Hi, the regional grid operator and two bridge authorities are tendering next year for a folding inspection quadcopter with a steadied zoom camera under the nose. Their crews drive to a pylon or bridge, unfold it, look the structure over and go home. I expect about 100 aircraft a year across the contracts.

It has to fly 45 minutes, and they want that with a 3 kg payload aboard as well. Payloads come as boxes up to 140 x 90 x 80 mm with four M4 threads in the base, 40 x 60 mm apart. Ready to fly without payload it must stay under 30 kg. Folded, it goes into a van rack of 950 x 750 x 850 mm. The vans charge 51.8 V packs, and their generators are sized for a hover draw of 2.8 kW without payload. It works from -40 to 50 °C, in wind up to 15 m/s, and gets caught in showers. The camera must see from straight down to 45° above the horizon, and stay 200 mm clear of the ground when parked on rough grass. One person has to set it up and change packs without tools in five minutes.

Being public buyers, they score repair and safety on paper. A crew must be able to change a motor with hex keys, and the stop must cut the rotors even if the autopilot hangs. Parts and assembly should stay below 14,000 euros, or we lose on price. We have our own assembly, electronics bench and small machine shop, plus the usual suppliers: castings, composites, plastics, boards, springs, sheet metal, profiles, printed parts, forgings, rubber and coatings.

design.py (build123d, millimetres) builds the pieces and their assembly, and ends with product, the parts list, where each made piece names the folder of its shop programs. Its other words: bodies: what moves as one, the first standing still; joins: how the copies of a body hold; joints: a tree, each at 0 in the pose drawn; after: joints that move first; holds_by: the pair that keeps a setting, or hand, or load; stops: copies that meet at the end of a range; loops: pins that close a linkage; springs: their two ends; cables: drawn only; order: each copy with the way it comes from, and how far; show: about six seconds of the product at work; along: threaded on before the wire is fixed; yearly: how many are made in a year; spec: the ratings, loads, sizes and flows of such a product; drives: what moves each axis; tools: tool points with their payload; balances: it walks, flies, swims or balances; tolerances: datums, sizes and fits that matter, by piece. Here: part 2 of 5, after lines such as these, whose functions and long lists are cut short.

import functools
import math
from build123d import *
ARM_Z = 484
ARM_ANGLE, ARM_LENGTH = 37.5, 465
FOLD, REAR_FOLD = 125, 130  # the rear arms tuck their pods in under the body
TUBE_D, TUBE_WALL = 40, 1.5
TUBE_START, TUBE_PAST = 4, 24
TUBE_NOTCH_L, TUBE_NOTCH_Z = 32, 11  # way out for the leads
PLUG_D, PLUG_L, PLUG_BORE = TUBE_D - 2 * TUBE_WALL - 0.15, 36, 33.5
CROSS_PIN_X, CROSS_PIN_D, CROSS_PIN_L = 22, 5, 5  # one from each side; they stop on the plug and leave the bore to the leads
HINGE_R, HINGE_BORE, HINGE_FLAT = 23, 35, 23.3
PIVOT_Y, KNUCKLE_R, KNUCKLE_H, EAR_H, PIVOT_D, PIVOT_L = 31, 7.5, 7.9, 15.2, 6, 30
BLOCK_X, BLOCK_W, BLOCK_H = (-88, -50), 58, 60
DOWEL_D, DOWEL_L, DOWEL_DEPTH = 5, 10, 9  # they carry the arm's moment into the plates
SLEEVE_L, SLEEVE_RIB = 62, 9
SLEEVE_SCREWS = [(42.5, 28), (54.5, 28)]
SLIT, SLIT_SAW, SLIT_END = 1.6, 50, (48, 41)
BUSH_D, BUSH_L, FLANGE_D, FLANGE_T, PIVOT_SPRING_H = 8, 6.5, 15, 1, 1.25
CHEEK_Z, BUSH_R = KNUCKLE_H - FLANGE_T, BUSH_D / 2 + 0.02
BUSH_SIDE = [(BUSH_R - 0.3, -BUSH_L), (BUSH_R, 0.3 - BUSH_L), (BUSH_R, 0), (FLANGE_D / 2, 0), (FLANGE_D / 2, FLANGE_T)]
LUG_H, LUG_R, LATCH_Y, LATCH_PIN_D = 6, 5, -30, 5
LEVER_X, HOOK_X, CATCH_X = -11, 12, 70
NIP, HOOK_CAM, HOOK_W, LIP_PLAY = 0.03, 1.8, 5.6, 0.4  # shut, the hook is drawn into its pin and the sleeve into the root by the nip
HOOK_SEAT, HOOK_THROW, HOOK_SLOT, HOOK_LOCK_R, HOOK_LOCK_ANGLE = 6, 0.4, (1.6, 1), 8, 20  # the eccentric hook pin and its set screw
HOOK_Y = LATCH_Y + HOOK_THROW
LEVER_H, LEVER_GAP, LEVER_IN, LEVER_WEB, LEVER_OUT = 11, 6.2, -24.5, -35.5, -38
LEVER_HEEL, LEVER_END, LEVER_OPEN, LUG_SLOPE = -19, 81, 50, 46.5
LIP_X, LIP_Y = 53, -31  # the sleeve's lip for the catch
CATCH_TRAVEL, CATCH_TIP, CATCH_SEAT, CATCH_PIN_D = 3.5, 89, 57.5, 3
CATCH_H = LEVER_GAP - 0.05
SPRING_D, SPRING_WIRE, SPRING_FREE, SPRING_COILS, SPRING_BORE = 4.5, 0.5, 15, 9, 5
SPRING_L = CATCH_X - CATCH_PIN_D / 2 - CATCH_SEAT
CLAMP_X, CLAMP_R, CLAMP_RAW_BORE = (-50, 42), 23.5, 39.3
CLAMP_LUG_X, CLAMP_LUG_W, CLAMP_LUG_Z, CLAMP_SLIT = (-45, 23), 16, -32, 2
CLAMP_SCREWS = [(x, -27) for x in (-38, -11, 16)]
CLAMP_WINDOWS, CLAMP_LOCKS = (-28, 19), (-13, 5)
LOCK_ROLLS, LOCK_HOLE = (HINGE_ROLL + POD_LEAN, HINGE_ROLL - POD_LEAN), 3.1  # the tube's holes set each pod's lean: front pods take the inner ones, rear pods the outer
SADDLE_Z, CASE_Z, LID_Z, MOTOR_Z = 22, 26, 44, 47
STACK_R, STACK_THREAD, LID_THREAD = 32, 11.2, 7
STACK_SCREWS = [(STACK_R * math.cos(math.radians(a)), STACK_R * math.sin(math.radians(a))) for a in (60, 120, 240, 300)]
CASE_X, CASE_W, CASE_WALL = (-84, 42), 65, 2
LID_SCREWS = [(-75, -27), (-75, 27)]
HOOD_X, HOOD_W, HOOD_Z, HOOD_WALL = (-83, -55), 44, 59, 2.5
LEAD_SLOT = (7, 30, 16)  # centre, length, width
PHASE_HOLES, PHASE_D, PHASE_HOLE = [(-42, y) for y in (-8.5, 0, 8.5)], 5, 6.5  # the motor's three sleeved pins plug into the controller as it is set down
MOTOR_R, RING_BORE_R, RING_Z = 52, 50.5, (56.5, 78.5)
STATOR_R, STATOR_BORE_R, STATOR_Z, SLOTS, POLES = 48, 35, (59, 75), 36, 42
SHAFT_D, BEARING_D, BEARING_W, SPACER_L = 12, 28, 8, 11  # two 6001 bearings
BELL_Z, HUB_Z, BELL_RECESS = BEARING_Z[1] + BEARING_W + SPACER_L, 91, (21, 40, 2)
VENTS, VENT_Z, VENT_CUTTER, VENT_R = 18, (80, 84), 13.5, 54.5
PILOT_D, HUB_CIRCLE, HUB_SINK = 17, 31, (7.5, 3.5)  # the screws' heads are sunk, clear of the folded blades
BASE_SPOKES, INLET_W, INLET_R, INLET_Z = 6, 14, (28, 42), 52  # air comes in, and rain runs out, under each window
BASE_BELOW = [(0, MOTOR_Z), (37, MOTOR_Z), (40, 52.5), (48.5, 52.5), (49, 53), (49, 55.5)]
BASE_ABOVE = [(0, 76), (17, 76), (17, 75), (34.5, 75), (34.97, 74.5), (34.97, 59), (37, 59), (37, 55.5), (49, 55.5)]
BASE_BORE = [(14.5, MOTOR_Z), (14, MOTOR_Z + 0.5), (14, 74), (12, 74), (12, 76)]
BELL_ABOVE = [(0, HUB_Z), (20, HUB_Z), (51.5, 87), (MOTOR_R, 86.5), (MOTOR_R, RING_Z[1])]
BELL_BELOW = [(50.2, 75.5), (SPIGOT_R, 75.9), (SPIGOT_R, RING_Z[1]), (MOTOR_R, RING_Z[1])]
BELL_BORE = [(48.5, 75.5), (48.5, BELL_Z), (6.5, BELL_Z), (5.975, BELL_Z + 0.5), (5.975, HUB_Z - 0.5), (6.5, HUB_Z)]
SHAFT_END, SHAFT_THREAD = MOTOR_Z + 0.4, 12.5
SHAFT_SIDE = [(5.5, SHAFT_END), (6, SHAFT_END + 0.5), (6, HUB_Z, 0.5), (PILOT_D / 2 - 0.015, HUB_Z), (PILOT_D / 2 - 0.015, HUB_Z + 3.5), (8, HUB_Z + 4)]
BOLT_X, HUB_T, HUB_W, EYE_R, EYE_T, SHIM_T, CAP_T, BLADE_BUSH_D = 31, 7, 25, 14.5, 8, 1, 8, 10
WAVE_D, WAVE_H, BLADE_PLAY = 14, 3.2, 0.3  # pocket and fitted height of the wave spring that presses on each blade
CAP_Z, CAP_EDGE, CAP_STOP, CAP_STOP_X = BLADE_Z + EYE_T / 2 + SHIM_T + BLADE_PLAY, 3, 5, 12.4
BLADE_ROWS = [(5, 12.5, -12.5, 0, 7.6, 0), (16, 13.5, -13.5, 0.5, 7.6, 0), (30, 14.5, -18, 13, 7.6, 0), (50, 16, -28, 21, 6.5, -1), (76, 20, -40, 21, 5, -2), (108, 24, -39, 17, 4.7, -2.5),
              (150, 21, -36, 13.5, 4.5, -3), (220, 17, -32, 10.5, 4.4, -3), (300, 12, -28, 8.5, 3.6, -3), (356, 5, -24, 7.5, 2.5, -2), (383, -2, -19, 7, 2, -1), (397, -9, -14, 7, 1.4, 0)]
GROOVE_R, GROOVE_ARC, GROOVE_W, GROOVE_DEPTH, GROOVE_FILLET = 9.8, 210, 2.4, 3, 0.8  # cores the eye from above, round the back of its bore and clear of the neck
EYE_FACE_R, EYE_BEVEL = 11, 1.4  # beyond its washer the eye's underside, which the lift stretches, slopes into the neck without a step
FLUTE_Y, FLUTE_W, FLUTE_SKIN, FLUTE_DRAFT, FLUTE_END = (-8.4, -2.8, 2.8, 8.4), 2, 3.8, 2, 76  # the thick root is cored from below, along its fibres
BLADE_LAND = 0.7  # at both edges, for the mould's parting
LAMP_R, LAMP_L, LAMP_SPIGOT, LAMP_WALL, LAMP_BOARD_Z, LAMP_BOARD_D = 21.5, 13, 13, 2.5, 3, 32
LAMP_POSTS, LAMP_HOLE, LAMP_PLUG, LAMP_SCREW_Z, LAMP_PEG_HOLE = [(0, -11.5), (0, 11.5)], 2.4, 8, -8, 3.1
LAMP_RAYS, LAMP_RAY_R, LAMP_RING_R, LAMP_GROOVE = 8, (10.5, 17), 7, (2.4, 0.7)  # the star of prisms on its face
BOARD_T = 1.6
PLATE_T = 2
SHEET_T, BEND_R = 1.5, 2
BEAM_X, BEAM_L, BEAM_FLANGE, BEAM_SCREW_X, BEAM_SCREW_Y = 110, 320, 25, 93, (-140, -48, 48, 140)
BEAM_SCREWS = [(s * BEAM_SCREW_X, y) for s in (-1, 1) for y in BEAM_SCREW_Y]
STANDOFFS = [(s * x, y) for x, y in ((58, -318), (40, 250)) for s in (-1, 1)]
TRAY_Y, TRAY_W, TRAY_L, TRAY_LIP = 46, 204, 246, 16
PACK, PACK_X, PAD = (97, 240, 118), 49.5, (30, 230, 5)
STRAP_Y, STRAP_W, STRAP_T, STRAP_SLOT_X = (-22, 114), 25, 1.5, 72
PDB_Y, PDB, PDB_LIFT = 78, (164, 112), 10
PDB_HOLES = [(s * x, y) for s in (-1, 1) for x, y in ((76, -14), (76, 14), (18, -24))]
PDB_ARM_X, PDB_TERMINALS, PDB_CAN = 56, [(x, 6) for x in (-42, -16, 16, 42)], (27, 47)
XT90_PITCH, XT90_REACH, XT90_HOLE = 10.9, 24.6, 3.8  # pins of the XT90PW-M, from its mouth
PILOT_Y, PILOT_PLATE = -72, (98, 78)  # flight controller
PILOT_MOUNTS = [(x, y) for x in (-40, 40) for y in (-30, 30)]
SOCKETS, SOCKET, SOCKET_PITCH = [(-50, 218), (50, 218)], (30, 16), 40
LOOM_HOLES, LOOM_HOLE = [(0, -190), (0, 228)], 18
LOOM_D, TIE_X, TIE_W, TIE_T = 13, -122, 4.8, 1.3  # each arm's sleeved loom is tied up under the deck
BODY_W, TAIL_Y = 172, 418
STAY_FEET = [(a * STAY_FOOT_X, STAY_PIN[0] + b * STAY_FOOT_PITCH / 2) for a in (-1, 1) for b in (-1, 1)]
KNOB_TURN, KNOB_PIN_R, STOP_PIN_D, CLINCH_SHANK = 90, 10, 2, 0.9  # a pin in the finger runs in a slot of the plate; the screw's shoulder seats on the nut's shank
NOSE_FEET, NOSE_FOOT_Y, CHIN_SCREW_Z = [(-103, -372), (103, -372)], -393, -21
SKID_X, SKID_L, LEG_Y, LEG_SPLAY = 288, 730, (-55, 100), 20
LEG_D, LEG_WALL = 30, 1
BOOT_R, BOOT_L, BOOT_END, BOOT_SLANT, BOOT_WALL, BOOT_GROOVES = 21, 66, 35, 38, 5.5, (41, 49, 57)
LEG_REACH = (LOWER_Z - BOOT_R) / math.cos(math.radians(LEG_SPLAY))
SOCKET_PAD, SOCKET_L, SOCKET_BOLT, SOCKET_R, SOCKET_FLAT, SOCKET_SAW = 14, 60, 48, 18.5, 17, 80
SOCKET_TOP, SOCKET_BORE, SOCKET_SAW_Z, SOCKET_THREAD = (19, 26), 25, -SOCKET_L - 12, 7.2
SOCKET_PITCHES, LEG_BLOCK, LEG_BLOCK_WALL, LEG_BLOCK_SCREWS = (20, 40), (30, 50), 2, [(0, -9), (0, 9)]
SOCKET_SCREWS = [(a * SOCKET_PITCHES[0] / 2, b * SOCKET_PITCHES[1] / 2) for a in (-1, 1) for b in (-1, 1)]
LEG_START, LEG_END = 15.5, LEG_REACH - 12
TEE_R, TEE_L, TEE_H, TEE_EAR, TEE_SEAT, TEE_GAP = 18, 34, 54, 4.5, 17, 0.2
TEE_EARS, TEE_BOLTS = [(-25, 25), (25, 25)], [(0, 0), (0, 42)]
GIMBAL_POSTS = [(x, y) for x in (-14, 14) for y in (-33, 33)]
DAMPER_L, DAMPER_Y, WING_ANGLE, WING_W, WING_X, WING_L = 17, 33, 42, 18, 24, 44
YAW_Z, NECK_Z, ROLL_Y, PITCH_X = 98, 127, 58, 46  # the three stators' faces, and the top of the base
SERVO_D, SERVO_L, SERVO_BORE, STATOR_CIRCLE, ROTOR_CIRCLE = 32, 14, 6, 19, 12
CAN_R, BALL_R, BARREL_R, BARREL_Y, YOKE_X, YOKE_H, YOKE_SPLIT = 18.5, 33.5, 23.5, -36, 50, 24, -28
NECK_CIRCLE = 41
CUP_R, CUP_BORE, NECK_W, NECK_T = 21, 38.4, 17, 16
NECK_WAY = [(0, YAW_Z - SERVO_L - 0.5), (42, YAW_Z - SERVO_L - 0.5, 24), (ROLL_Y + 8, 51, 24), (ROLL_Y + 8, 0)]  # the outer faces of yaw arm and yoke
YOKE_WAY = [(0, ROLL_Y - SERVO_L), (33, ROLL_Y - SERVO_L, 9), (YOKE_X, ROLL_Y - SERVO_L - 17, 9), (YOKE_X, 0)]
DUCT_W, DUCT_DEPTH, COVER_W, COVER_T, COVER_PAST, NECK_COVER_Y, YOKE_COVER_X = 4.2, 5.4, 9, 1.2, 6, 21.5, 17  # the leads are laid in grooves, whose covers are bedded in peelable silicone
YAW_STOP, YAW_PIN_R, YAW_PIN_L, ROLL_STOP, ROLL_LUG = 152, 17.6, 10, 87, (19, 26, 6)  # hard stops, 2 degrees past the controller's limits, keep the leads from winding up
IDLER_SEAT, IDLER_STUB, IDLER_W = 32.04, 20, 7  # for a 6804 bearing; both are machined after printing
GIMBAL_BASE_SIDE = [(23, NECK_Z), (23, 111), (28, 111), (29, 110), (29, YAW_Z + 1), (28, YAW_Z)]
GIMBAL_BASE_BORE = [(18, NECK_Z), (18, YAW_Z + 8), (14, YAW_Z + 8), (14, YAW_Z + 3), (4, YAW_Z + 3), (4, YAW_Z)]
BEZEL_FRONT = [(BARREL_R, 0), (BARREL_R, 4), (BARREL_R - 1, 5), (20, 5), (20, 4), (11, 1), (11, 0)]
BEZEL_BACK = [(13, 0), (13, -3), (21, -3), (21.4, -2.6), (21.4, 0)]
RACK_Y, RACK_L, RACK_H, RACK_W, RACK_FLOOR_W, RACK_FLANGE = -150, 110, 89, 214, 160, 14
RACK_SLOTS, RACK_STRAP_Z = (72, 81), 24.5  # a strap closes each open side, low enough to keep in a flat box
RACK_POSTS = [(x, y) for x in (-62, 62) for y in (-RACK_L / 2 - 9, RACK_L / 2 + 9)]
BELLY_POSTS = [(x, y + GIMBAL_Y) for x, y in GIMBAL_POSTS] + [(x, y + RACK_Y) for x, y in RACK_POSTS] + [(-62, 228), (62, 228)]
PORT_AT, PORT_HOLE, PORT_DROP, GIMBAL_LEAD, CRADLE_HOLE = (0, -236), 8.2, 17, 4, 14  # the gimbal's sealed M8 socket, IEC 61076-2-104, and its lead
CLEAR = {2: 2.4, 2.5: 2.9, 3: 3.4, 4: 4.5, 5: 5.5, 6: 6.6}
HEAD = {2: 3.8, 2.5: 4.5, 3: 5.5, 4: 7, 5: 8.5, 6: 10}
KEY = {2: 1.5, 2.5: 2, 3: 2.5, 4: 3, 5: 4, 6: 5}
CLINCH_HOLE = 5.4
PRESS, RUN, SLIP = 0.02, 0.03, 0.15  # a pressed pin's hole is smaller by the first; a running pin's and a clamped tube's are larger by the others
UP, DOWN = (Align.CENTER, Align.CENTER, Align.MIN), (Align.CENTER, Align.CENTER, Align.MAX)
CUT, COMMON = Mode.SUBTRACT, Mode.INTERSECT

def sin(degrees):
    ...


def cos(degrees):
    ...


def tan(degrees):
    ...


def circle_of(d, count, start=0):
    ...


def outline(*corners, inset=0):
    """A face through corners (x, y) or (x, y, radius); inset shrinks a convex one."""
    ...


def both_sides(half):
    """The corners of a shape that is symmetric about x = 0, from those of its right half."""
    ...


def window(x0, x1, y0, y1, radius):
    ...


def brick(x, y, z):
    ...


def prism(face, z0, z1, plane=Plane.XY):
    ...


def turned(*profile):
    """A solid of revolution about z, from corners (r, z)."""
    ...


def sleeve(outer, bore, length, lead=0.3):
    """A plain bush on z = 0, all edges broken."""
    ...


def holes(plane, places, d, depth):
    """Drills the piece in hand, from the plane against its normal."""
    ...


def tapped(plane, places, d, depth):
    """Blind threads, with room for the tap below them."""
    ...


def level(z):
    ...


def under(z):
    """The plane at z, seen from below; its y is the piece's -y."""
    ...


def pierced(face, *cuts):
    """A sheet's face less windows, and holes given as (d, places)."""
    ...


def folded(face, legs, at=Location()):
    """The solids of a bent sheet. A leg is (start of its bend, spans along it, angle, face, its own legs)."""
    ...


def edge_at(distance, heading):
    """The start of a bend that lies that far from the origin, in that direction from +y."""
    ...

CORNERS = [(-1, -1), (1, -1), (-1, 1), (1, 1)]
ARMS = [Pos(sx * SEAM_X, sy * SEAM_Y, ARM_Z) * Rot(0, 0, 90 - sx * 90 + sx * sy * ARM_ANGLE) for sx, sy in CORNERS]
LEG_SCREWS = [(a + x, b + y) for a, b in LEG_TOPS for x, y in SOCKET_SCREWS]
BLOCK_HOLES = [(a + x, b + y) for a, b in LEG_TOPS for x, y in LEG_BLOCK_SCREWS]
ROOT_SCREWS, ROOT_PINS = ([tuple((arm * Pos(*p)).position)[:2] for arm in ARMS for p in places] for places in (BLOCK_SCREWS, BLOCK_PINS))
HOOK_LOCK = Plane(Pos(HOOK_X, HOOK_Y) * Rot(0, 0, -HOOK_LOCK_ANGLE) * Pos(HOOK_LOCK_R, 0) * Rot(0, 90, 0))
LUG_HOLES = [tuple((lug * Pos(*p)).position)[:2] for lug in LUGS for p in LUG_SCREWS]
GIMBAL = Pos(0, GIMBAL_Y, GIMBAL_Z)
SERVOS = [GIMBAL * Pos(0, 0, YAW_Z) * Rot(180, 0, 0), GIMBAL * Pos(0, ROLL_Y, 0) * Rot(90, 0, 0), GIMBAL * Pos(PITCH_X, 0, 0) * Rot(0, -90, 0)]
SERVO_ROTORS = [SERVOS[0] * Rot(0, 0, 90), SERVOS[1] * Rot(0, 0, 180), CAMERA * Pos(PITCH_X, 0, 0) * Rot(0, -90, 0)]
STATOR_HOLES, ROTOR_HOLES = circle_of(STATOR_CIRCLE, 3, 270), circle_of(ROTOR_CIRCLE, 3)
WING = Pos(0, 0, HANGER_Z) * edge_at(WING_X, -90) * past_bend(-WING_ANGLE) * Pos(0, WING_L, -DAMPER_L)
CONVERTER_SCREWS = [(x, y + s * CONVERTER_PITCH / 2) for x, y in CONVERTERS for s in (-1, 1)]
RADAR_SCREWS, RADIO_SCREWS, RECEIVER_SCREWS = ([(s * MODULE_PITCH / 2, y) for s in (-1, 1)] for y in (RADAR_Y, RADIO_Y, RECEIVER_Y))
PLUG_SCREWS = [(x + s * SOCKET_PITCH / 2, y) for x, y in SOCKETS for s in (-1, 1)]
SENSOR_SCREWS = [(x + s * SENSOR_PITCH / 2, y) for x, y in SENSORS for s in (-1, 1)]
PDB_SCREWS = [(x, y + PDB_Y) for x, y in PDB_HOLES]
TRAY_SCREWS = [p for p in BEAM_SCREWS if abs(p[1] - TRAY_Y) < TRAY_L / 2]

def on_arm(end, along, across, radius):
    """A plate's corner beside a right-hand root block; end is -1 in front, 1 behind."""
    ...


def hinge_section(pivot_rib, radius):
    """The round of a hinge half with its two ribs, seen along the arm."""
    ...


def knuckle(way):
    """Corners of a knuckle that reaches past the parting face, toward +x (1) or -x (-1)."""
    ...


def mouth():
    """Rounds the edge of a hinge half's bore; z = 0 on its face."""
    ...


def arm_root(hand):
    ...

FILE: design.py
def make_right_root():
    return arm_root(-1)


def sleeve_profile():
    return pierced(hinge_section(SLEEVE_RIB, 2), (HINGE_BORE, [(0, 0)]))


def arm_sleeve(fold):
    """The knuckle's back meets the root's stop; where it slopes, the arm folds further."""
    tip, slope = LATCH_Y - LUG_R, fold - FOLD
    back = [(x, PIVOT_Y + KNUCKLE_R / cos(slope) - x * tan(slope), radius) for x, radius in ((-KNUCKLE_R, KNUCKLE_R), (18, 4))]
    lock_face = [(HOOK_LOCK.origin.X + (y - HOOK_LOCK.origin.Y) * tan(HOOK_LOCK_ANGLE), y, radius) for y, radius in ((-27, 3.1), (tip, 0.5))]
    with BuildPart() as part:
        add(prism(sleeve_profile(), -KNUCKLE_R, SLEEVE_L, Plane.YZ))
        add(prism(outline((-NIP, -HINGE_FLAT), (-NIP, PIVOT_Y - KNUCKLE_R), knuckle(-1)[1], *back, (27, 25, 3.1), (33, 25, 3.1), (38, 33, 3), (59, 33, 3), (SLEEVE_L, 27), (SLEEVE_L, -HINGE_FLAT),
                          (LIP_X - 6, -HINGE_FLAT, 3.1), (LIP_X - 6, LIP_Y, 3.1), (LIP_X, LIP_Y), (LIP_X, tip, 2.5), (42, tip, 3), (36, -27, 5.5), *lock_face,
                          (HOOK_X - 3, tip, LUG_R)), -30, 30), mode=COMMON)
        cheek = outline((-10, 22.2), (16, 22.2, 3.1), (26, 45), (-10, 45))
        add([prism(cheek, CHEEK_Z, 12), prism(cheek, -12, -CHEEK_Z)], mode=CUT)
        holes(Plane.YZ.offset(SLEEVE_L), [(0, 0)], TUBE_D + SLIP, SLEEVE_L - TUBE_START)
        add(Plane.YZ.offset(-NIP) * Rot(180, 0, 0) * mouth(), mode=CUT)
        add(Plane.YZ.offset(SLEEVE_L) * turned((0, 0), (TUBE_D / 2 + 0.5, 0), (TUBE_D / 2 - 0.5, -1), (0, -1)), mode=CUT)
        with BuildSketch():
            with Locations((SLIT_END[0] + 20, SLIT_END[1])):
                SlotCenterToCenter(40, SLIT_SAW)
        extrude(amount=SLIT / 2, both=True, mode=CUT)
        holes(level(SLEEVE_RIB), SLEEVE_SCREWS, CLEAR[4], SLEEVE_RIB)
        holes(Plane.XY, SLEEVE_SCREWS, 4, SLEEVE_RIB)
        holes(level(CHEEK_Z), [(0, PIVOT_Y)], BUSH_D, 2 * CHEEK_Z)
        holes(level(LUG_H), [(HOOK_X, HOOK_Y)], HOOK_SEAT, 2 * LUG_H)
        holes(HOOK_LOCK, [(0, 0)], 3, HOOK_LOCK_R)
        holes(level(HINGE_R), [(CROSS_PIN_X, 0)], CROSS_PIN_D - PRESS, 2 * HINGE_R)
    return part.part


def make_arm_sleeve():
    return arm_sleeve(FOLD)


def make_rear_arm_sleeve():
    return arm_sleeve(REAR_FOLD)


def make_pivot_bush():
    """Two disc springs under the pivot's nut press the root's ears onto two of these flanges with 6.5 kN; their friction, 8 N m, bears a folded arm's weight in any attitude."""
    bore = (PIVOT_D + RUN) / 2
    with BuildPart() as bush:
        add(turned((bore, -BUSH_L), *BUSH_SIDE, (bore + 0.3, FLANGE_T), (bore, FLANGE_T - 0.3)))
    return bush.part


def make_hook_pin():
    """Its ends stand off its seat. It is turned until the lever shuts with 100 N, which draws the hinge tight with 1.5 kN, and locked by the set screw."""
    width, depth = HOOK_SLOT
    with BuildPart() as pin:
        Cylinder((HOOK_SEAT - RUN) / 2, 2 * LUG_H)
        with Locations((0, -HOOK_THROW)):
            Cylinder(LATCH_PIN_D / 2, 2 * LEVER_H)
        with Locations((0, 0, -LEVER_H), (0, 0, LEVER_H)):
            Box(width, 2 * HOOK_SEAT, 2 * depth, mode=CUT)
    return pin.part


def make_lever():
    """The hook's far flank is a cam that rises at 4.5 degrees: it draws the arm in by 0.4, and the arm's pull cannot open it."""
    centre, reach = Plane((LEVER_X, LATCH_Y + HOOK_CAM, 0)), HOOK_X - LEVER_X
    radius = math.hypot(reach, HOOK_CAM) - (HOOK_W - LATCH_PIN_D) / 2 - NIP
    with BuildPart() as lever:
        with BuildSketch():
            add(outline((LEVER_X - 3.5, LEVER_IN, 5), (LEVER_END - 5, LEVER_IN), (LEVER_END, LEVER_OUT), (HOOK_X + 17, LEVER_OUT), (HOOK_X + 14, LEVER_OUT - 2), (LEVER_HEEL, LEVER_OUT - 2, 3), (LEVER_HEEL, -33, 3)))
            SlotArc(Edge.make_circle(radius, centre, -math.degrees(math.atan(HOOK_CAM / reach)), 25), HOOK_W, mode=CUT)
        extrude(amount=LEVER_H, both=True)
        add(brick((LEVER_HEEL, LEVER_END), (LEVER_WEB, LEVER_IN), (-LEVER_GAP, LEVER_GAP)), mode=CUT)
        holes(level(LEVER_H), [(LEVER_X, LATCH_Y)], LATCH_PIN_D - PRESS, 2 * LEVER_H)
        holes(level(LEVER_H), [(CATCH_X, LATCH_Y)], CATCH_PIN_D - PRESS, 2 * LEVER_H)
    return lever.part


def make_catch():
    """Slides in the lever on its pin; the spring lies between the pin and the bottom of the bore."""
    back, inner = LEVER_WEB + 0.05, LEVER_IN - 0.5
    with BuildPart() as catch:
        with BuildSketch():
            add(outline((LIP_X - 3, LIP_Y + LIP_PLAY), (LIP_X + 2, LIP_Y + LIP_PLAY, 1.6), (LIP_X + 2, back), (LEVER_END + 2.2, back, 1.6), (LEVER_END + 2.2, -41, 1), (CATCH_TIP, -41, 1), (CATCH_TIP, inner, 1.5),
                        (LIP_X + 1.5, inner), (LIP_X - 3, LIP_Y + LIP_PLAY + 1)))
            with Locations((CATCH_X - CATCH_TRAVEL / 2, LATCH_Y)):
                SlotCenterToCenter(CATCH_TRAVEL - 0.1, CATCH_PIN_D + 0.1, mode=CUT)
        extrude(amount=CATCH_H, both=True)
        holes(Plane.YZ.offset(CATCH_TIP), [(LATCH_Y, 0)], SPRING_BORE, CATCH_TIP - CATCH_SEAT)
    return catch.part


def make_catch_spring():
    with BuildPart() as spring:
        Cylinder(SPRING_D / 2, SPRING_L, align=UP)
        Cylinder(SPRING_D / 2 - SPRING_WIRE, SPRING_L, align=UP, mode=CUT)
    return spring.part


def lock_holes():
    """The planes from which a tube is drilled for its pod's lock screws."""
    return [Plane(Pos(ARM_LENGTH + x, 0, 0) * Rot(side + s * roll, 0, 0) * Pos(0, 0, TUBE_D / 2)) for x, roll in zip(CLAMP_LOCKS, LOCK_ROLLS) for s in (-1, 1) for side in (-90, 90)]


def make_arm_tube():
    end = ARM_LENGTH + TUBE_PAST
    with BuildPart() as tube:
        with BuildSketch(Plane.YZ.offset(TUBE_START)):
            Circle(TUBE_D / 2)
            Circle(TUBE_D / 2 - TUBE_WALL, mode=CUT)
        extrude(amount=end - TUBE_START)
        add(brick((end - TUBE_NOTCH_L, end), (-20, 20), (TUBE_NOTCH_Z, 20)), mode=CUT)
        holes(level(TUBE_D / 2), [(CROSS_PIN_X, 0)], CROSS_PIN_D, TUBE_D)
        for plane in lock_holes():
            holes(plane, [(0, 0)], LOCK_HOLE, 2 * TUBE_WALL)
    return tube.part


def make_tube_plug():
    with BuildPart() as plug:
        add(sleeve(PLUG_D, PLUG_BORE, PLUG_L, 0.5))
    return plug.part


# ================================================================ Pod

def clamp_profile():
    with BuildSketch() as section:
        Circle(CLAMP_R)
        add(window(-CASE_W / 2, CASE_W / 2, SADDLE_Z, CASE_Z, 0.5))
        add(window(-CLAMP_LUG_W / 2, CLAMP_LUG_W / 2, CLAMP_LUG_Z, 0, 1.5))
        fillet([v for v in section.vertices() if abs(Vector(v).length - CLAMP_R) < 0.01 and abs(v.Y) > 1], 2)
        Circle(CLAMP_RAW_BORE / 2, mode=CUT)
    return section.sketch.face()


def lead_slot():
    x, length, width = LEAD_SLOT
    return window(x - length / 2, x + length / 2, -width / 2, width / 2, 5.5)


def flank(y):
    """The plane at y, seen from +y, with the pod's -x and z as its axes."""
    return Plane((0, y, 0), x_dir=(-1, 0, 0), z_dir=(0, 1, 0))


def make_pod_clamp():
    (x0, x1), (lug0, lug1) = CLAMP_X, CLAMP_LUG_X
    with BuildPart() as clamp:
        add(prism(clamp_profile(), x0, x1, Plane.YZ))
        for s in (-1, 1):
            add([prism(window(a, b, *sorted((s * 16, s * 50)), 5.5), SADDLE_Z - 0.5, CASE_Z, Plane.XY) for a, b in ((x0 - 10, -23), (23, x1 + 10))], mode=CUT)
        add([prism(window(a, b, -50, -CLAMP_R - 0.2, 5.5), -12, 12, Plane.XZ) for a, b in ((x0 - 10, lug0), (lug1, x1 + 10))], mode=CUT)
        holes(Plane.YZ.offset(x1), [(0, 0)], TUBE_D + SLIP, x1 - x0)
        add(Plane.YZ.offset(x0) * turned((0, 0), (TUBE_D / 2 + 0.5, 0), (TUBE_D / 2 - 0.5, 1), (0, 1)), mode=CUT)
        add(brick(CLAMP_X, (-CLAMP_SLIT / 2, CLAMP_SLIT / 2), (CLAMP_LUG_Z, 0)), mode=CUT)
        add([prism(window(x - 3.5, x + 3.5, -10, 10, 3.5), -25, 25, Plane.XZ) for x in CLAMP_WINDOWS], mode=CUT)
        add(prism(lead_slot(), 15, CASE_Z), mode=CUT)
        holes(flank(25), [(-x, 0) for x in (*CLAMP_LOCKS, x1 + LAMP_SCREW_Z)], 3, 50)
        holes(flank(CLAMP_LUG_W / 2), [(-x, z) for x, z in CLAMP_SCREWS], CLEAR[4], CLAMP_LUG_W / 2)
        holes(flank(0), [(-x, z) for x, z in CLAMP_SCREWS], 4, CLAMP_LUG_W / 2)
        holes(level(CASE_Z), STACK_SCREWS, CLEAR[4], CASE_Z - SADDLE_Z)
    return clamp.part


def case_outline():
    (x0, x1), y = CASE_X, CASE_W / 2
    return outline((x0, 4 - y), (x0 + 4, -y), (x1 - 5, -y), (x1, 5 - y), (x1, y - 5), (x1 - 5, y), (x0 + 4, y), (x0, y - 4))


def make_case():
    (x0, x1), y, boss = CASE_X, CASE_W / 2 - CASE_WALL, 23.5
    half = [(x1 - CASE_WALL, y, 7), (23, y, 3.1), (21, boss, 3), (11, boss, 3), (9, y, 3.1), (-9, y, 3.1), (-11, boss, 3), (-21, boss, 3), (-23, y, 3.1), (-68, y, 3.1), (-70, boss, 3), (x0 + CASE_WALL, boss, 3.1)]
    with BuildPart() as case:
        add(prism(case_outline(), CASE_Z, LID_Z))
        add(prism(outline(*half, *[(x, -v, r) for x, v, r in half[::-1]]), CASE_Z + CASE_WALL, LID_Z), mode=CUT)
        add(prism(lead_slot(), CASE_Z, LID_Z), mode=CUT)
        holes(level(LID_Z), STACK_SCREWS, CLEAR[4], LID_Z - CASE_Z)
        tapped(level(LID_Z), LID_SCREWS, 3, LID_THREAD)
    return case.part


def make_lid():
    (x0, x1), y = HOOD_X, HOOD_W / 2
    with BuildPart() as lid:
        add(prism(case_outline(), LID_Z, MOTOR_Z))
        add(prism(window(x0, x1, -y, y, 5), MOTOR_Z, HOOD_Z))
        chamfer(lid.faces().sort_by(Axis.Z)[-1].edges(), HOOD_WALL)
        add(prism(window(x0 + HOOD_WALL, x1 - HOOD_WALL, HOOD_WALL - y, y - HOOD_WALL, 3.1), LID_Z, HOOD_Z - HOOD_WALL), mode=CUT)  # room for the capacitors
        holes(level(MOTOR_Z), [(0, 0)], BEARING_D - 4, 3)  # its rim keeps the bearings in
        holes(level(MOTOR_Z), STACK_SCREWS, CLEAR[4], 3)
        holes(level(MOTOR_Z), PHASE_HOLES, PHASE_HOLE, 3)
        holes(level(MOTOR_Z), LID_SCREWS, CLEAR[3], 3)
    return lid.part


def spoke_window():
    with BuildSketch() as room:
        Circle(STATOR_BORE_R - 2.5)
        Circle(BEARING_D / 2 + 3.2, mode=CUT)
        add(outline((2 / tan(30), 2), (60, 2), (30 + 2 * cos(30), 60 * sin(60) - 1)), mode=COMMON)
        fillet(room.vertices(), 5.2)
    return room.sketch.face()


def make_motor_base():
    with BuildPart() as base:
        add(turned(*BASE_BELOW[1:], *BASE_ABOVE[-2:0:-1], *BASE_BORE[::-1]))
        with PolarLocations(0, BASE_SPOKES):
            add(prism(spoke_window(), MOTOR_Z, 76), mode=CUT)
            add(brick((-INLET_W / 2, INLET_W / 2), INLET_R, (MOTOR_Z, INLET_Z)), mode=CUT)
        tapped(under(MOTOR_Z), STACK_SCREWS, 4, STACK_THREAD)
        holes(level(56), PHASE_HOLES, PHASE_HOLE, 9)
    return base.part


def make_rotor_ring():
    with BuildPart() as ring:
        add(Pos(0, 0, RING_Z[0]) * sleeve(2 * MOTOR_R, 2 * RING_BORE_R, RING_Z[1] - RING_Z[0]))
    return ring.part


def make_bell():
    """With its ring, magnets and shaft it is balanced to G6.3 at 3900 rpm, by epoxy putty in the corner of the recess."""
    near, far, deep = BELL_RECESS
    with BuildPart() as bell:
        add(turned(*BELL_ABOVE[1:], *BELL_BELOW[-2::-1], *BELL_BORE))
        add(turned((near, BELL_Z), (far, BELL_Z), (far, BELL_Z + deep), (near, BELL_Z + deep)), mode=CUT)
        with Locations((0, 0, VENT_Z[0])), PolarLocations(VENT_R, VENTS):
            Cylinder(VENT_CUTTER / 2, VENT_Z[1] - VENT_Z[0], align=UP, mode=CUT)
        holes(level(HUB_Z), circle_of(HUB_CIRCLE, 4, 45), 4, HUB_Z - BELL_Z)
    return bell.part


def make_shaft():
    with BuildPart() as shaft:
        add(turned((0, SHAFT_END), *SHAFT_SIDE, (0, SHAFT_SIDE[-1][1])))
        tapped(under(SHAFT_END), [(0, 0)], 5, SHAFT_THREAD)
    return shaft.part


def make_inner_spacer():
    with BuildPart() as spacer:
        add(sleeve(15.5, SHAFT_D + 0.1, SPACER_L))
    return spacer.part


def make_outer_spacer():
    with BuildPart() as spacer:
        add(sleeve(BEARING_D - 0.1, 24.5, SPACER_L))
    return spacer.part


def hub_outline(middle):
    with BuildSketch() as plate:
        SlotCenterToCenter(2 * BOLT_X, HUB_W)
        Circle(middle)
        fillet([v for v in plate.vertices() if abs(Vector(v).length - middle) < 0.01 and abs(v.Y) > 1], 5.5)
    return plate.sketch.face()


def make_hub():
    with BuildPart() as hub:
        extrude(hub_outline(21), HUB_T)
        holes(level(HUB_T), [(0, 0)], PILOT_D, HUB_T)
        add(turned((0, 0), (PILOT_D / 2 + 0.5, 0), (PILOT_D / 2 - 0.5, 1), (0, 1)), mode=CUT)
        holes(level(HUB_T), circle_of(HUB_CIRCLE, 4, 45), CLEAR[4], HUB_T)
        holes(level(HUB_T), circle_of(HUB_CIRCLE, 4, 45), *HUB_SINK)
        holes(level(HUB_T), [(-BOLT_X, 0), (BOLT_X, 0)], 6, HUB_T)
    return hub.part


def make_hub_cap():
    with BuildPart() as cap:
        extrude(hub_outline(18), CAP_T)
        chamfer(cap.faces().sort_by(Axis.Z)[-1].edges(), CAP_EDGE)
        add(prism(hub_outline(18), -CAP_STOP, 0) & brick((-CAP_STOP_X, CAP_STOP_X), (-20, 20), (-CAP_STOP, 0)))  # stops the folded blades
        holes(level(CAP_T), [(-BOLT_X, 0), (BOLT_X, 0)], 6.2, CAP_T)
        holes(under(0), [(-BOLT_X, 0), (BOLT_X, 0)], WAVE_D, WAVE_H - BLADE_PLAY)
    return cap.part


def make_blade_bush():
    with BuildPart() as bush:
        add(sleeve(BLADE_BUSH_D - 0.1, 6.2, EYE_T + 2 * SHIM_T + WAVE_H))
    return bush.part


def blade_stations():
    """The rows, with further ones between them on curves that never overshoot."""
    rates = [[(v - u) / (b[0] - a[0]) for u, v in zip(a, b)] for a, b in zip(BLADE_ROWS, BLADE_ROWS[1:])]
    slopes = [rates[0], *([2 * p * q / (p + q) if p * q > 0 else 0 for p, q in zip(a, b)] for a, b in zip(rates, rates[1:])), rates[-1]]
    rows = []
    for a, b, p, q in zip(BLADE_ROWS, BLADE_ROWS[1:], slopes, slopes[1:]):
        rows += [a, [(u + v) / 2 + (b[0] - a[0]) * (m - n) / 8 for u, v, m, n in zip(a, b, p, q)]]
    return [*rows, BLADE_ROWS[-1]]


def blade_point(row, share, side, hand):
    """A point of a section: share of the chord from the leading edge; side 1 above, -1 below, 0 on the mean line."""
    span, lead, trail, angle, thickness, height = row
    y, within = lead + (trail - lead) * share, min(max(share, 0), 1)
    aerofoil = sin(90 * min(max((span - 12) / 48, 0), 1)) ** 2
    fullness = aerofoil * 2.3 * within**0.4 * (1 - within) + (1 - aerofoil) * math.sqrt(1 - (2 * within - 1) ** 4)
    camber = aerofoil * 0.14 * (lead - trail) * share * (1 - share)
    return Vector(span, hand * y, height + y * tan(angle) + camber + side * (BLADE_LAND + (thickness - BLADE_LAND) * fullness) / 2)


def blade_section(row, hand):
    shares = [(1 - cos(15 * k)) / 2 for k in range(13)]
    above, below = ([blade_point(row, share, side, hand) for share in shares] for side in (1, -1))
    steps = [0.6 * share + 0.4 * k / 12 for k, share in enumerate(shares)]
    return Wire([Edge.make_spline(above, parameters=steps), Edge.make_line(above[-1], below[-1]), Edge.make_spline(below, parameters=steps), Edge.make_line(below[0], above[0])])


def blade_flute(y, hand):
    """Begins in the eye, keeps under the blade's back and runs out on its face."""
    start, low = math.sqrt(GROOVE_R**2 - y**2), -2 * EYE_T
    floor = [(row[0], blade_point(row, (y - row[1]) / (row[2] - row[1]), 1, hand).Z - FLUTE_SKIN) for row in blade_stations() if EYE_R < row[0] <= FLUTE_END]
    side = outline((start - 2, low), (start, floor[0][1], 1), *floor, (FLUTE_END + 60, low))
    section = outline(*both_sides([(FLUTE_W / 2 - z * tan(FLUTE_DRAFT), z) for z in (low - 1, EYE_T)]))
    return Pos(0, hand * y) * (prism(side, -FLUTE_W, FLUTE_W, Plane.XZ) & prism(section, 0, 2 * FLUTE_END, Plane.YZ))


def solid_blade(hand):
    with BuildPart() as part:
        add(Solid.make_loft([blade_section(row, hand) for row in blade_stations()]))
        add(Rot(0, 0, 180) * turned((0, -EYE_T / 2), (EYE_FACE_R, -EYE_T / 2), (EYE_R - 0.15, EYE_BEVEL - EYE_T / 2, 0.8), (EYE_R, -0.45), (EYE_R, 0.45), (EYE_R - 0.15, EYE_T / 2, 0.8), (0, EYE_T / 2)))
        holes(level(EYE_T), [(0, 0)], BLADE_BUSH_D + 0.1, 2 * EYE_T)
        with BuildSketch(level(EYE_T / 2)):
            SlotArc(Edge.make_circle(GROOVE_R, Plane.XY, 180 - GROOVE_ARC / 2, 180 + GROOVE_ARC / 2), GROOVE_W)
        extrude(amount=-GROOVE_DEPTH, taper=FLUTE_DRAFT, mode=CUT)
        fillet(part.faces().filter_by(Plane.XY).sort_by(Axis.Z)[-2].edges(), GROOVE_FILLET)
    return part.part


def blade(hand):
    """Blades are paired by their moment about the rotor's axis, within 10 g mm, by trimming the tip."""
    with BuildPart() as part:
        add(solid_blade(hand))
        add([blade_flute(y, hand) for y in FLUTE_Y], mode=CUT)
    return part.part


def make_anticlockwise_blade():
    return blade(1)


def make_clockwise_blade():
    return blade(-1)


def lamp_moulding():
    """z = 0 is the clamp's end and the mould's parting; the foot points to +x."""
    spigot, top, (wide, deep) = TUBE_D / 2 - 0.05, LAMP_L - LAMP_WALL, LAMP_GROOVE
    with BuildPart() as cap:
        add(turned((17.6, -LAMP_SPIGOT), (spigot - 0.2, -LAMP_SPIGOT), (spigot, 0), (CLAMP_R, 0), (CLAMP_R - 0.1, 2.5), (LAMP_R, 2.5), (LAMP_R - 0.4, LAMP_L, 2), (0, LAMP_L), (0, top), (17.2, top, 1)))
        extrude(window(20.5, 39, -7, 7, 2), 4, taper=1.5)
        with PolarLocations(LAMP_R + 0.4, 6, 30):
            add(turned((0, 4.5), (2, 4.5), (2.3, LAMP_L), (0, LAMP_L)), mode=CUT)
        add(turned((LAMP_RING_R - wide / 2, LAMP_L), (LAMP_RING_R, LAMP_L - deep), (LAMP_RING_R + wide / 2, LAMP_L)), mode=CUT)
        with BuildSketch(level(LAMP_L)), PolarLocations(sum(LAMP_RAY_R) / 2, LAMP_RAYS):
            SlotCenterToCenter(LAMP_RAY_R[1] - LAMP_RAY_R[0], wide)
        extrude(amount=-deep, taper=45, mode=CUT)
        with Locations(*LAMP_POSTS):
            add(turned((0, LAMP_BOARD_Z), (2.3, LAMP_BOARD_Z), (2.5, top + 0.5), (0, top + 0.5)))
        holes(level(top - 0.5), LAMP_POSTS, 1.7, top - 0.5 - LAMP_BOARD_Z)
    return cap.part


def make_lamp_cap():
    with BuildPart() as cap:
        add(lamp_moulding())
        holes(Plane((0, 21, LAMP_SCREW_Z), z_dir=(0, 1, 0)), [(0, 0)], LAMP_PEG_HOLE, 42)  # takes the tips of the clamp's two screws
    return cap.part


def make_lamp_board():
    with BuildPart() as board:
        Cylinder(LAMP_BOARD_D / 2, BOARD_T, align=UP)
        holes(level(BOARD_T), LAMP_POSTS, LAMP_HOLE, BOARD_T)
    return board.part

# ================================================================ Landing gear

def make_leg_socket():
    """z = 0 where the leg's axis meets the plate."""
    plate, (x, y) = Plane(Rot(0, LEG_SPLAY, 0)), SOCKET_TOP
    with BuildPart() as socket:
        with BuildSketch(level(-SOCKET_L)):
            Circle(SOCKET_R)
            Rectangle(40, 2 * SOCKET_FLAT, mode=COMMON)
        extrude(amount=SOCKET_L - SOCKET_PAD)
        add(prism(window(-x, x, -y, y, 7), -SOCKET_PAD, 10))
        split(bisect_by=plate, keep=Keep.BOTTOM)
        holes(level(LEG_END - LEG_REACH), [(0, 0)], LEG_D + SLIP, SOCKET_L)
        holes(level(10), [(0, 0)], SOCKET_BORE, 25)
        add(turned((0, -SOCKET_L), (LEG_D / 2 + 0.5, -SOCKET_L), (LEG_D / 2 - 0.5, 1 - SOCKET_L), (0, 1 - SOCKET_L)), mode=CUT)
        holes(flank(SLIT / 2), [(0, SOCKET_SAW_Z)], SOCKET_SAW, SLIT)
        holes(flank(SOCKET_FLAT), [(0, -SOCKET_BOLT)], CLEAR[4], 2 * SOCKET_FLAT)
        tapped(plate, SOCKET_SCREWS, 4, SOCKET_THREAD)
    return socket.part


def make_leg_block():
    """A length of box tube between the plates over a leg's socket; it hands the leg's bending to both of them."""
    (length, width), wall = LEG_BLOCK, LEG_BLOCK_WALL
    with BuildPart() as block:
        with BuildSketch(Plane.YZ), Locations((0, BLOCK_H / 2)):
            RectangleRounded(width, BLOCK_H, 1)
            Rectangle(width - 2 * wall, BLOCK_H - 2 * wall, mode=CUT)
        extrude(amount=length / 2, both=True)
        holes(level(BLOCK_H), SOCKET_SCREWS, CLEAR[4], BLOCK_H)
        holes(level(BLOCK_H), LEG_BLOCK_SCREWS, 3, wall)
    return block.part


def make_leg():
    with BuildPart() as leg:
        with BuildSketch(level(LEG_START)):
            Circle(LEG_D / 2)
            Circle(LEG_D / 2 - LEG_WALL, mode=CUT)
        extrude(amount=LEG_END - LEG_START)
        holes(flank(LEG_D / 2), [(0, LEG_REACH - SOCKET_BOLT)], CLEAR[4], LEG_D)
        holes(Plane.YZ.offset(LEG_D / 2), TEE_BOLTS[1:], CLEAR[4], LEG_D)
    return leg.part


def make_skid():
    with BuildPart() as skid:
        with BuildSketch(Plane.XZ):
            Circle(LEG_D / 2)
            Circle(LEG_D / 2 - LEG_WALL, mode=CUT)
        extrude(amount=SKID_L / 2, both=True)
        holes(Plane.YZ.offset(LEG_D / 2), [(y, 0) for y in LEG_Y], CLEAR[4], LEG_D)
    return skid.part


def make_tee_half():
    """Lies on its parting face: x along the skid, y up the leg."""
    shape = outline(*both_sides([(TEE_L, -TEE_R - 1), (TEE_L, 25), (TEE_R + 1, TEE_H)]))
    ears = outline(*both_sides([(TEE_L + 1, 16), (TEE_L + 1, TEE_H + 1)]))
    with BuildPart() as half:
        Cylinder(TEE_R, 2 * TEE_L + 2, rotation=(0, 90, 0))
        Cylinder(TEE_R - 0.2, TEE_H + 1, align=UP, rotation=(-90, 0, 0))
        extrude(ears, TEE_EAR)
        with Locations(*TEE_BOLTS):
            Cone(5.2, 4.8, TEE_SEAT, align=UP)
            add(turned((0, TEE_SEAT), (4.9, TEE_SEAT), (5.4, TEE_R + 1), (0, TEE_R + 1)), mode=CUT)
        extrude(Pos(0, 0, TEE_GAP) * shape, 20, taper=1, mode=COMMON)
        Cylinder(LEG_D / 2, 2 * TEE_L + 4, rotation=(0, 90, 0), mode=CUT)
        Cylinder(LEG_D / 2 + 0.02, TEE_H + 2, align=UP, rotation=(-90, 0, 0), mode=CUT)
        holes(level(20), [*TEE_EARS, *TEE_BOLTS], CLEAR[4], 20)
    return half.part


def boot_toe(inset):
    """The slanted end, whose tip lies on z = 0; +y is up."""
    return Plane(Pos(0, -BOOT_R, 0) * Rot(BOOT_SLANT, 0, 0)).offset(inset)


def make_boot():
    """The bore is stretched over the skid."""
    grooves = [p for z in BOOT_GROOVES for p in ((BOOT_R, z - 1.5), (BOOT_R - 1.6, z - 0.7), (BOOT_R - 1.6, z + 0.7), (BOOT_R, z + 1.5))]
    bore = turned((0, 0), (LEG_D / 2 - 0.7, 0), (LEG_D / 2 - 0.5, BOOT_L - 2), (LEG_D / 2 + 0.6, BOOT_L), (0, BOOT_L))
    with BuildPart() as boot:
        add(turned((0, -5), (BOOT_R, -5), *grooves, (BOOT_R, BOOT_L, 2), (0, BOOT_L)))
        split(bisect_by=boot_toe(0))
        fillet(boot.faces().filter_by(boot_toe(0)).edges(), 3)
        add(bore.split(boot_toe(BOOT_WALL)), mode=CUT)
    return boot.part


# ================================================================ Centre frame

def round_block(end):
    """A plate's corners round one root block, from the body's end toward its middle."""
    back, face = BLOCK_X
    side = BLOCK_W / 2
    return [on_arm(end, back - 4, side, 4), on_arm(end, face, side, 2), on_arm(end, face, -side, 2), on_arm(end, -150, -side, 25)]


def ear(y, reach, width, flare=0):
    side = on_arm(1, -150, -BLOCK_W / 2, 0)[0]
    return [(side, y - width / 2 - flare, 5), (reach, y - width / 2, 6), (reach, y + width / 2, 6), (side, y + width / 2 + flare, 5)]


def make_upper_plate():
    half = [(113, -381, 6), (113, -285, 20), *round_block(-1), *ear(-70, 169, 86), *ear(LEG_Y[1], 169, 56), *round_block(1)[::-1], (62, 292, 30), (16, TAIL_Y - 3, 5)]
    with BuildPart() as plate:
        extrude(pierced(outline(*both_sides(half)),
                        window(-90, 90, -362, -330, 10), window(-74, 74, -306, -272, 10), window(-80, 80, -170, -88, 12), window(-80, 80, -66, -2, 12), window(-83, 83, 19, 152, 6),
                        outline((-34, 300, 8), (34, 300, 8), (0, 394, 6)),
                        *[window(x - SOCKET[0] / 2 - 0.3, x + SOCKET[0] / 2 + 0.3, y - SOCKET[1] / 2 - 0.3, y + SOCKET[1] / 2 + 0.3, 1) for x, y in SOCKETS],
                        (CLEAR[4], [*ROOT_SCREWS, *BEAM_SCREWS, *STANDOFFS, *NOSE_FEET, *LEG_SCREWS, *STAY_FEET]), (CLEAR[3], [*LUG_HOLES, *RADIO_SCREWS, *RECEIVER_SCREWS, *PLUG_SCREWS, *SENSOR_SCREWS, *BLOCK_HOLES]),
                        (LOOM_HOLE, LOOM_HOLES), (DOWEL_D, ROOT_PINS),
                        *[Pos(0, 0, -ARM_Z) * arm * Pos(TIE_X, s * (LOOM_D / 2 + 1.25)) * window(-3.5, 3.5, -1.25, 1.25, 1) for arm in ARMS for s in (-1, 1)]), PLATE_T)
    return plate.part


def make_lower_plate():
    half = [(68, -358, 10), (68, -290, 20), *round_block(-1), *ear(LEG_Y[0], 152, 56, 12), *ear(LEG_Y[1], 152, 56, 12), *round_block(1)[::-1], (80, 262, 20)]
    with BuildPart() as plate:
        extrude(pierced(outline(*both_sides(half)),
                        window(-30, 30, -122, -30, 10), window(-80, 80, -24, 48, 12), window(-64, 64, 60, 112, 10), window(-80, 80, 124, 204, 12), window(-46, 46, -248, -200, 10),
                        *[window(*sorted((s * 52, s * 80)), -196, -112, 10) for s in (-1, 1)],
                        (CLEAR[4], [*ROOT_SCREWS, *BEAM_SCREWS, *STANDOFFS, *LEG_SCREWS]), (DOWEL_D, ROOT_PINS),
                        (CLEAR[3], [*BELLY_POSTS, *PDB_SCREWS, *CONVERTER_SCREWS, *RADAR_SCREWS, *[(x, y + PILOT_Y) for x, y in PILOT_MOUNTS]])), PLATE_T)
    return plate.part


def beam_sheet():
    """The web lies on z = 0, x along the body."""
    web, bend = BLOCK_H / 2 - SHEET_T - BEND_R, SHEET_T + BEND_R
    flange = pierced(outline((-BEAM_L / 2, 0), (BEAM_L / 2, 0), (BEAM_L / 2, BEAM_FLANGE - bend, 4), (-BEAM_L / 2, BEAM_FLANGE - bend, 4)), (CLINCH_HOLE, [(y, BEAM_X - BEAM_SCREW_X - bend) for y in BEAM_SCREW_Y]))
    return (pierced(window(-BEAM_L / 2, BEAM_L / 2, -web, web, 0), (34, [(46 * k, 0) for k in range(-3, 4)])),
            [(edge_at(web, heading), [(-BEAM_L / 2, BEAM_L / 2)], 90, flange, []) for heading in (0, 180)])


def make_side_beam():
    with BuildPart() as beam:
        add(folded(*beam_sheet()))
    return beam.part


def tray_sheet():
    x, y = TRAY_W / 2 - SHEET_T - BEND_R, TRAY_L / 2 - SHEET_T - BEND_R
    floor = pierced(window(-x, x, -y, y, 5), (CLEAR[4], [(a, b - TRAY_Y) for a, b in TRAY_SCREWS]),
                    *[window(s * STRAP_SLOT_X - 2, s * STRAP_SLOT_X + 2, at - TRAY_Y - 14, at - TRAY_Y + 14, 1.5) for s in (-1, 1) for at in STRAP_Y],
                    *[window(-28, 28, a, b, 8) for a, b in ((-106, -66), (-26, 28), (68, 106))])
    lips = [(edge_at(reach, heading), [(-w, w)], 90, outline((-w, 0), (w, 0), (w, TRAY_LIP, 4), (-w, TRAY_LIP, 4)), []) for reach, w, heading in ((x, 85, 90), (x, 85, -90), (y, 80, 0), (y, 80, 180))]
    return floor, lips


def make_tray():
    with BuildPart() as tray:
        add(folded(*tray_sheet()))
    return tray.part


def make_pack_pad():
    with BuildPart() as pad:
        extrude(window(-PAD[0] / 2, PAD[0] / 2, -PAD[1] / 2, PAD[1] / 2, 4), PAD[2])
    return pad.part


def make_controller_plate():
    x, y = PILOT_PLATE[0] / 2, PILOT_PLATE[1] / 2
    with BuildPart() as plate:
        extrude(pierced(window(-x, x, -y, y, 8), (CLEAR[3], PILOT_MOUNTS), (22, [(-18, 0), (18, 0)])), SHEET_T)
    return plate.part


def make_power_board():
    pins = [(sx * PDB_ARM_X + s * XT90_PITCH / 2, sy * (PDB[1] / 2 - XT90_REACH)) for sx, sy in CORNERS for s in (-1, 1)]
    with BuildPart() as board:
        extrude(pierced(window(-PDB[0] / 2, PDB[0] / 2, -PDB[1] / 2, PDB[1] / 2, 0), (3.2, PDB_HOLES), (XT90_HOLE, pins)), BOARD_T)
    return board.part


# ================================================================ Payload rack and gimbal

def rack_sheet():
    """The floor lies on z = 0."""
    bend = SHEET_T + BEND_R
    x, y, high = RACK_FLOOR_W / 2, RACK_L / 2 - bend, RACK_H - 2 * bend
    floor = pierced(window(-x, x, -y, y, 0), *[window(*sorted((s * 32, s * 68)), -42, 42, 6) for s in (-1, 1)], (CLEAR[4], [(a, b) for a in (-20, 20) for b in (-30, 30)]), (26, [(0, 0)]))
    wall = pierced(outline(*both_sides([(x, 0), (RACK_W / 2, 23, 6), (RACK_W / 2, high)])),
                   *[window(s * at - 2, s * at + 2, 6, 60, 2) for s in (-1, 1) for at in RACK_SLOTS],
                   *[window(*sorted((s * a, s * b)), 9, 70, 4) for s in (-1, 1) for a, b in ((6, 26), (32, 46), (52, 64))])
    flange = pierced(outline(*both_sides([(RACK_W / 2, 0), (RACK_W / 2, RACK_FLANGE, 5)])), (CLEAR[3], [(a, b - RACK_L / 2 - BEND_R) for a, b in RACK_POSTS if b > 0]))
    return floor, [(edge_at(y, heading), [(-x, x)], 90, wall, [(edge_at(high, 0), [(-RACK_W / 2, RACK_W / 2)], -90, flange, [])]) for heading in (0, 180)]


def make_rack():
    with BuildPart() as rack:
        add(folded(*rack_sheet()))
    return rack.part


def damper_sheet(half_width, reach, *cuts):
    """A plate with four wings bent down to the dampers."""
    side = WING_W / 2
    wing = pierced(outline((-side, 0), (side, 0), (side, reach + side, side), (-side, reach + side, side)), (CLEAR[3], [(0, reach)]))
    return (pierced(window(-half_width, half_width, -DAMPER_Y - side, DAMPER_Y + side, 0), *cuts),
            [(edge_at(half_width, heading) * Pos(x, 0, 0), [(-side, side)], -WING_ANGLE, wing, []) for heading in (-90, 90) for x in (-DAMPER_Y, DAMPER_Y)])


def hanger_sheet():
    return damper_sheet(WING_X, WING_L, (CLEAR[3], GIMBAL_POSTS))


def cradle_sheet():
    outer = SHEET_T + BEND_R
    reach = (NECK_Z - BEND_R + outer * cos(WING_ANGLE) - WING.position.Z) / sin(WING_ANGLE)
    return damper_sheet(WING.position.X - reach * cos(WING_ANGLE) - outer * sin(WING_ANGLE), reach,
                        (CRADLE_HOLE, [(0, 0)]), (CLEAR[2.5], circle_of(NECK_CIRCLE, 4, 45)), (CLEAR[2], circle_of(24, 2)))


def make_hanger():
    with BuildPart() as hanger:
        add(folded(*hanger_sheet()))
    return hanger.part


def make_cradle():
    with BuildPart() as cradle:
        add(folded(*cradle_sheet()))
    return cradle.part


def servo_plane(place, z):
    """A plane across one gimbal motor, in the gimbal's coordinates, z from the stator's face."""
    return Plane(GIMBAL.inverse() * place * Pos(0, 0, z))


def servo_screws(place, places, seat, way):
    """Counterbored holes whose heads seat at that height; way 1 from the rotor's side, -1 from the stator's."""
    holes(servo_plane(place, seat + 6), places, CLEAR[2], 12)
    holes(servo_plane(place, seat + 8 * (way > 0)), places, 4.3, 8)


def make_gimbal_base():
    with BuildPart() as base:
        add(turned(*GIMBAL_BASE_SIDE, *GIMBAL_BASE_BORE[::-1]))
        holes(servo_plane(SERVOS[0], 0), STATOR_HOLES, CLEAR[2], 3)
        tapped(level(NECK_Z), circle_of(NECK_CIRCLE, 4, 45), 2.5, 6)
        holes(under(YAW_Z), [(0, -YAW_PIN_R)], STOP_PIN_D - PRESS, YAW_PIN_L / 2 + 0.5)
    return base.part


def strip(way, plane, depths, width, start=0, end=0):
    """A layer under the outer face of a gimbal arm, between two depths; start and end count from the two motors' axes."""
    corners = [(-40, way[0][1]), *way[1:-1], (way[-1][0], -40), (-40, -40)]
    layer = outline(*corners, inset=depths[0]) - outline(*corners, inset=depths[1])
    return prism((layer & window(start, 100, end, 100, 0)).face(), -width / 2, width / 2, plane)


def groove(way, plane, start):
    """The leads' way, and the rebate for its cover."""
    return [strip(way, plane, (-1, DUCT_DEPTH), DUCT_W), strip(way, plane, (-1, COVER_T), COVER_W + 0.4, start - 0.2, -COVER_PAST - 0.2)]


def make_yaw_arm():
    floor, back, stop = YAW_Z - SERVO_L, NECK_WAY[-1][0], ROLL_Y - SERVO_L + 1.5
    lug = [Vector(x, y).rotate(Axis.Z, -YAW_STOP) for x, y in ((STOP_PIN_D / 2, CUP_R - 1), (STOP_PIN_D / 2, 10))]
    with BuildPart() as arm:
        add(turned((0, floor - 9), (CUP_R - 2, floor - 9), (CUP_R, floor - 7), (CUP_R, YAW_Z - 1.5), (0, YAW_Z - 1.5)))
        add(prism(outline(*NECK_WAY, (stop, 0), (stop, 30), (back - NECK_T, 36), (back - NECK_T, 46, 10), (34, floor - 0.5 - NECK_T, 10), (24, floor - 0.5 - NECK_T, 10), (10, floor - 9), (0, floor - 9)),
                  -NECK_W / 2, NECK_W / 2, Plane.YZ))
        add(servo_plane(SERVOS[1], 0) * turned((0, ROLL_Y - back), (CAN_R, ROLL_Y - back, 2), (CAN_R, SERVO_L - 1.5), (0, SERVO_L - 1.5)))
        holes(level(YAW_Z), [(0, 0)], CUP_BORE, SERVO_L)
        add(turned((SERVO_D / 2 + 0.6, floor), (CUP_R - 0.5, floor), (CUP_R - 0.5, YAW_Z - 1.5), (SERVO_D / 2 + 0.6, YAW_Z - 1.5))
            & prism(outline(*both_sides([(0, -2 * CUP_R), *[(p.X, p.Y) for p in lug]])), floor, YAW_Z))  # meets the base's pin
        holes(servo_plane(SERVOS[1], SERVO_L), [(0, 0)], SERVO_D + 1.2, SERVO_L)
        add(groove(NECK_WAY, Plane.YZ, NECK_COVER_Y), mode=CUT)
        holes(level(floor), [(0, 0)], 7, DUCT_DEPTH + 0.5)
        holes(servo_plane(SERVOS[1], 0), [(0, 0)], 7, back - ROLL_Y)
        servo_screws(SERVO_ROTORS[0], ROTOR_HOLES, SERVO_L + 3, 1)
        servo_screws(SERVOS[1], STATOR_HOLES, -3, -1)
    return arm.part


def make_neck_cover():
    with BuildPart() as cover:
        add(strip(NECK_WAY, Plane.YZ, (0, COVER_T), COVER_W, NECK_COVER_Y, -COVER_PAST))
    return cover.part


def make_yoke_cover():
    with BuildPart() as cover:
        add(strip(YOKE_WAY, Plane.XY, (0, COVER_T), COVER_W, YOKE_COVER_X, -COVER_PAST))
    return cover.part


def yoke_side():
    """The right half of the yoke, with its can."""
    back = ROLL_Y - SERVO_L
    with BuildPart() as side:
        add(prism(outline(*YOKE_WAY, (YOKE_X - 8, 0), (YOKE_X - 8, back - 20, 4), (30, back - 8, 4), (0, back - 8)), -YOKE_H / 2, YOKE_H / 2))
        add(Plane.YZ * turned((0, BALL_R), (CAN_R, BALL_R), (CAN_R, 41), (CAN_R - 0.6, 41.5), (CAN_R, 42), (CAN_R, YOKE_X, 1.5), (0, YOKE_X)))
    return side.part


YOKE_SCREWS = [(ROLL_Y - SERVO_L - 4, z) for z in (-7, 7)]


def make_yoke():
    (near, far, high), back = ROLL_LUG, ROLL_Y - SERVO_L
    lug = [(near, -YOKE_H / 2), (far, -YOKE_H / 2), *[(x, (x * cos(ROLL_STOP) - NECK_W / 2) / sin(ROLL_STOP)) for x in (far, near)]]
    with BuildPart() as yoke:
        add(yoke_side())
        add(brick((YOKE_SPLIT, 1), (back - 8, back), (-YOKE_H / 2, YOKE_H / 2)))
        add([prism(outline(*[(s * x, z) for x, z in lug]), 0, high, flank(back)) for s in (-1, 1)])  # meet the neck's sides
        holes(servo_plane(SERVOS[2], SERVO_L), [(0, 0)], SERVO_D + 1.2, SERVO_L)
        add(groove(YOKE_WAY, Plane.XY, YOKE_COVER_X), mode=CUT)
        holes(servo_plane(SERVOS[1], SERVO_L + DUCT_DEPTH), [(0, 0)], SERVO_BORE, DUCT_DEPTH)
        holes(servo_plane(SERVOS[2], 0), [(0, 0)], SERVO_BORE, YOKE_X - PITCH_X)
        servo_screws(SERVO_ROTORS[1], ROTOR_HOLES, SERVO_L + 3, 1)
        servo_screws(SERVOS[2], STATOR_HOLES, -2, -1)
        holes(Plane.YZ.offset(YOKE_SPLIT + 9), YOKE_SCREWS, 1.7, 9)
    return yoke.part


def make_idler_arm():
    with BuildPart() as arm:
        add(mirror(yoke_side(), Plane.YZ, mode=Mode.PRIVATE))
        add(brick((YOKE_SPLIT, 1), (0, 50), (-20, 20)), mode=CUT)
        holes(Plane.YZ.offset(-BALL_R), [(0, 0)], IDLER_SEAT, IDLER_W)
        holes(Plane.YZ.offset(-BALL_R), [(0, 0)], 28, 14)
        holes(Plane.YZ.offset(YOKE_SPLIT), YOKE_SCREWS, CLEAR[2], 3)
        holes(Plane.YZ.offset(YOKE_SPLIT - 3), YOKE_SCREWS, 4.6, 20)
    return arm.part


CAMERA_BACK, CAMERA_SCREWS = 22, [(0, -8), (0, 8)]


def make_camera_shell():
    side = PITCH_X - SERVO_L
    with BuildPart() as shell:
        Sphere(BALL_R, rotation=(90, 0, 0))
        Cylinder(BARREL_R, -BARREL_Y, align=UP, rotation=(90, 0, 0))
        add(brick((-side, side), (-50, 50), (-50, 50)), mode=COMMON)
        Cylinder(SERVO_D / 2 - 0.5, 2 * side, rotation=(0, 90, 0))
        add(Plane.YZ * turned((0, -side), (11.5, -side), (11.5, -BALL_R), (IDLER_STUB / 2, -BALL_R), (IDLER_STUB / 2, -BALL_R - 7.5), (9.5, -BALL_R - 8), (0, -BALL_R - 8)))
        add(Rot(90, 0, 0) * Solid.make_sphere(BALL_R - 2) & brick((3 - side, side - 3), (-50, CAMERA_BACK), (-50, 50)), mode=CUT)
        Cylinder(BARREL_R - 2, -BARREL_Y, align=UP, rotation=(90, 0, 0), mode=CUT)
        holes(Plane.YZ, [(0, 0)], 17, 50)
        motor = Plane(Pos(PITCH_X, 0, 0) * Rot(0, -90, 0) * Pos(0, 0, SERVO_L + 3))
        holes(motor, [(0, 0)], SERVO_BORE, 3)
        holes(motor, ROTOR_HOLES, CLEAR[2], 3)
        holes(flank(BALL_R), CAMERA_SCREWS, CLEAR[2], BALL_R - CAMERA_BACK)
        holes(flank(BALL_R), CAMERA_SCREWS, 4.3, BALL_R - CAMERA_BACK - 3)
    return shell.part


def make_bezel():
    """z = 0 on the barrel's mouth, +z forward."""
    with BuildPart() as bezel:
        add(turned(*BEZEL_FRONT, *BEZEL_BACK))
    return bezel.part


# ================================================================ Standard parts

def hexagon(across):
    return outline(*circle_of(across / cos(30), 6))


def make_cap_screw(d, length):
    with BuildPart() as screw:
        add(turned((0, -length), (0.39 * d, -length), (d / 2, 0.11 * d - length), (d / 2, 0), (HEAD[d] / 2, 0), (HEAD[d] / 2, 0.9 * d), (0.45 * HEAD[d], d), (0, d)))
        add(prism(hexagon(KEY[d]), 0.45 * d, d), mode=CUT)
    return screw.part
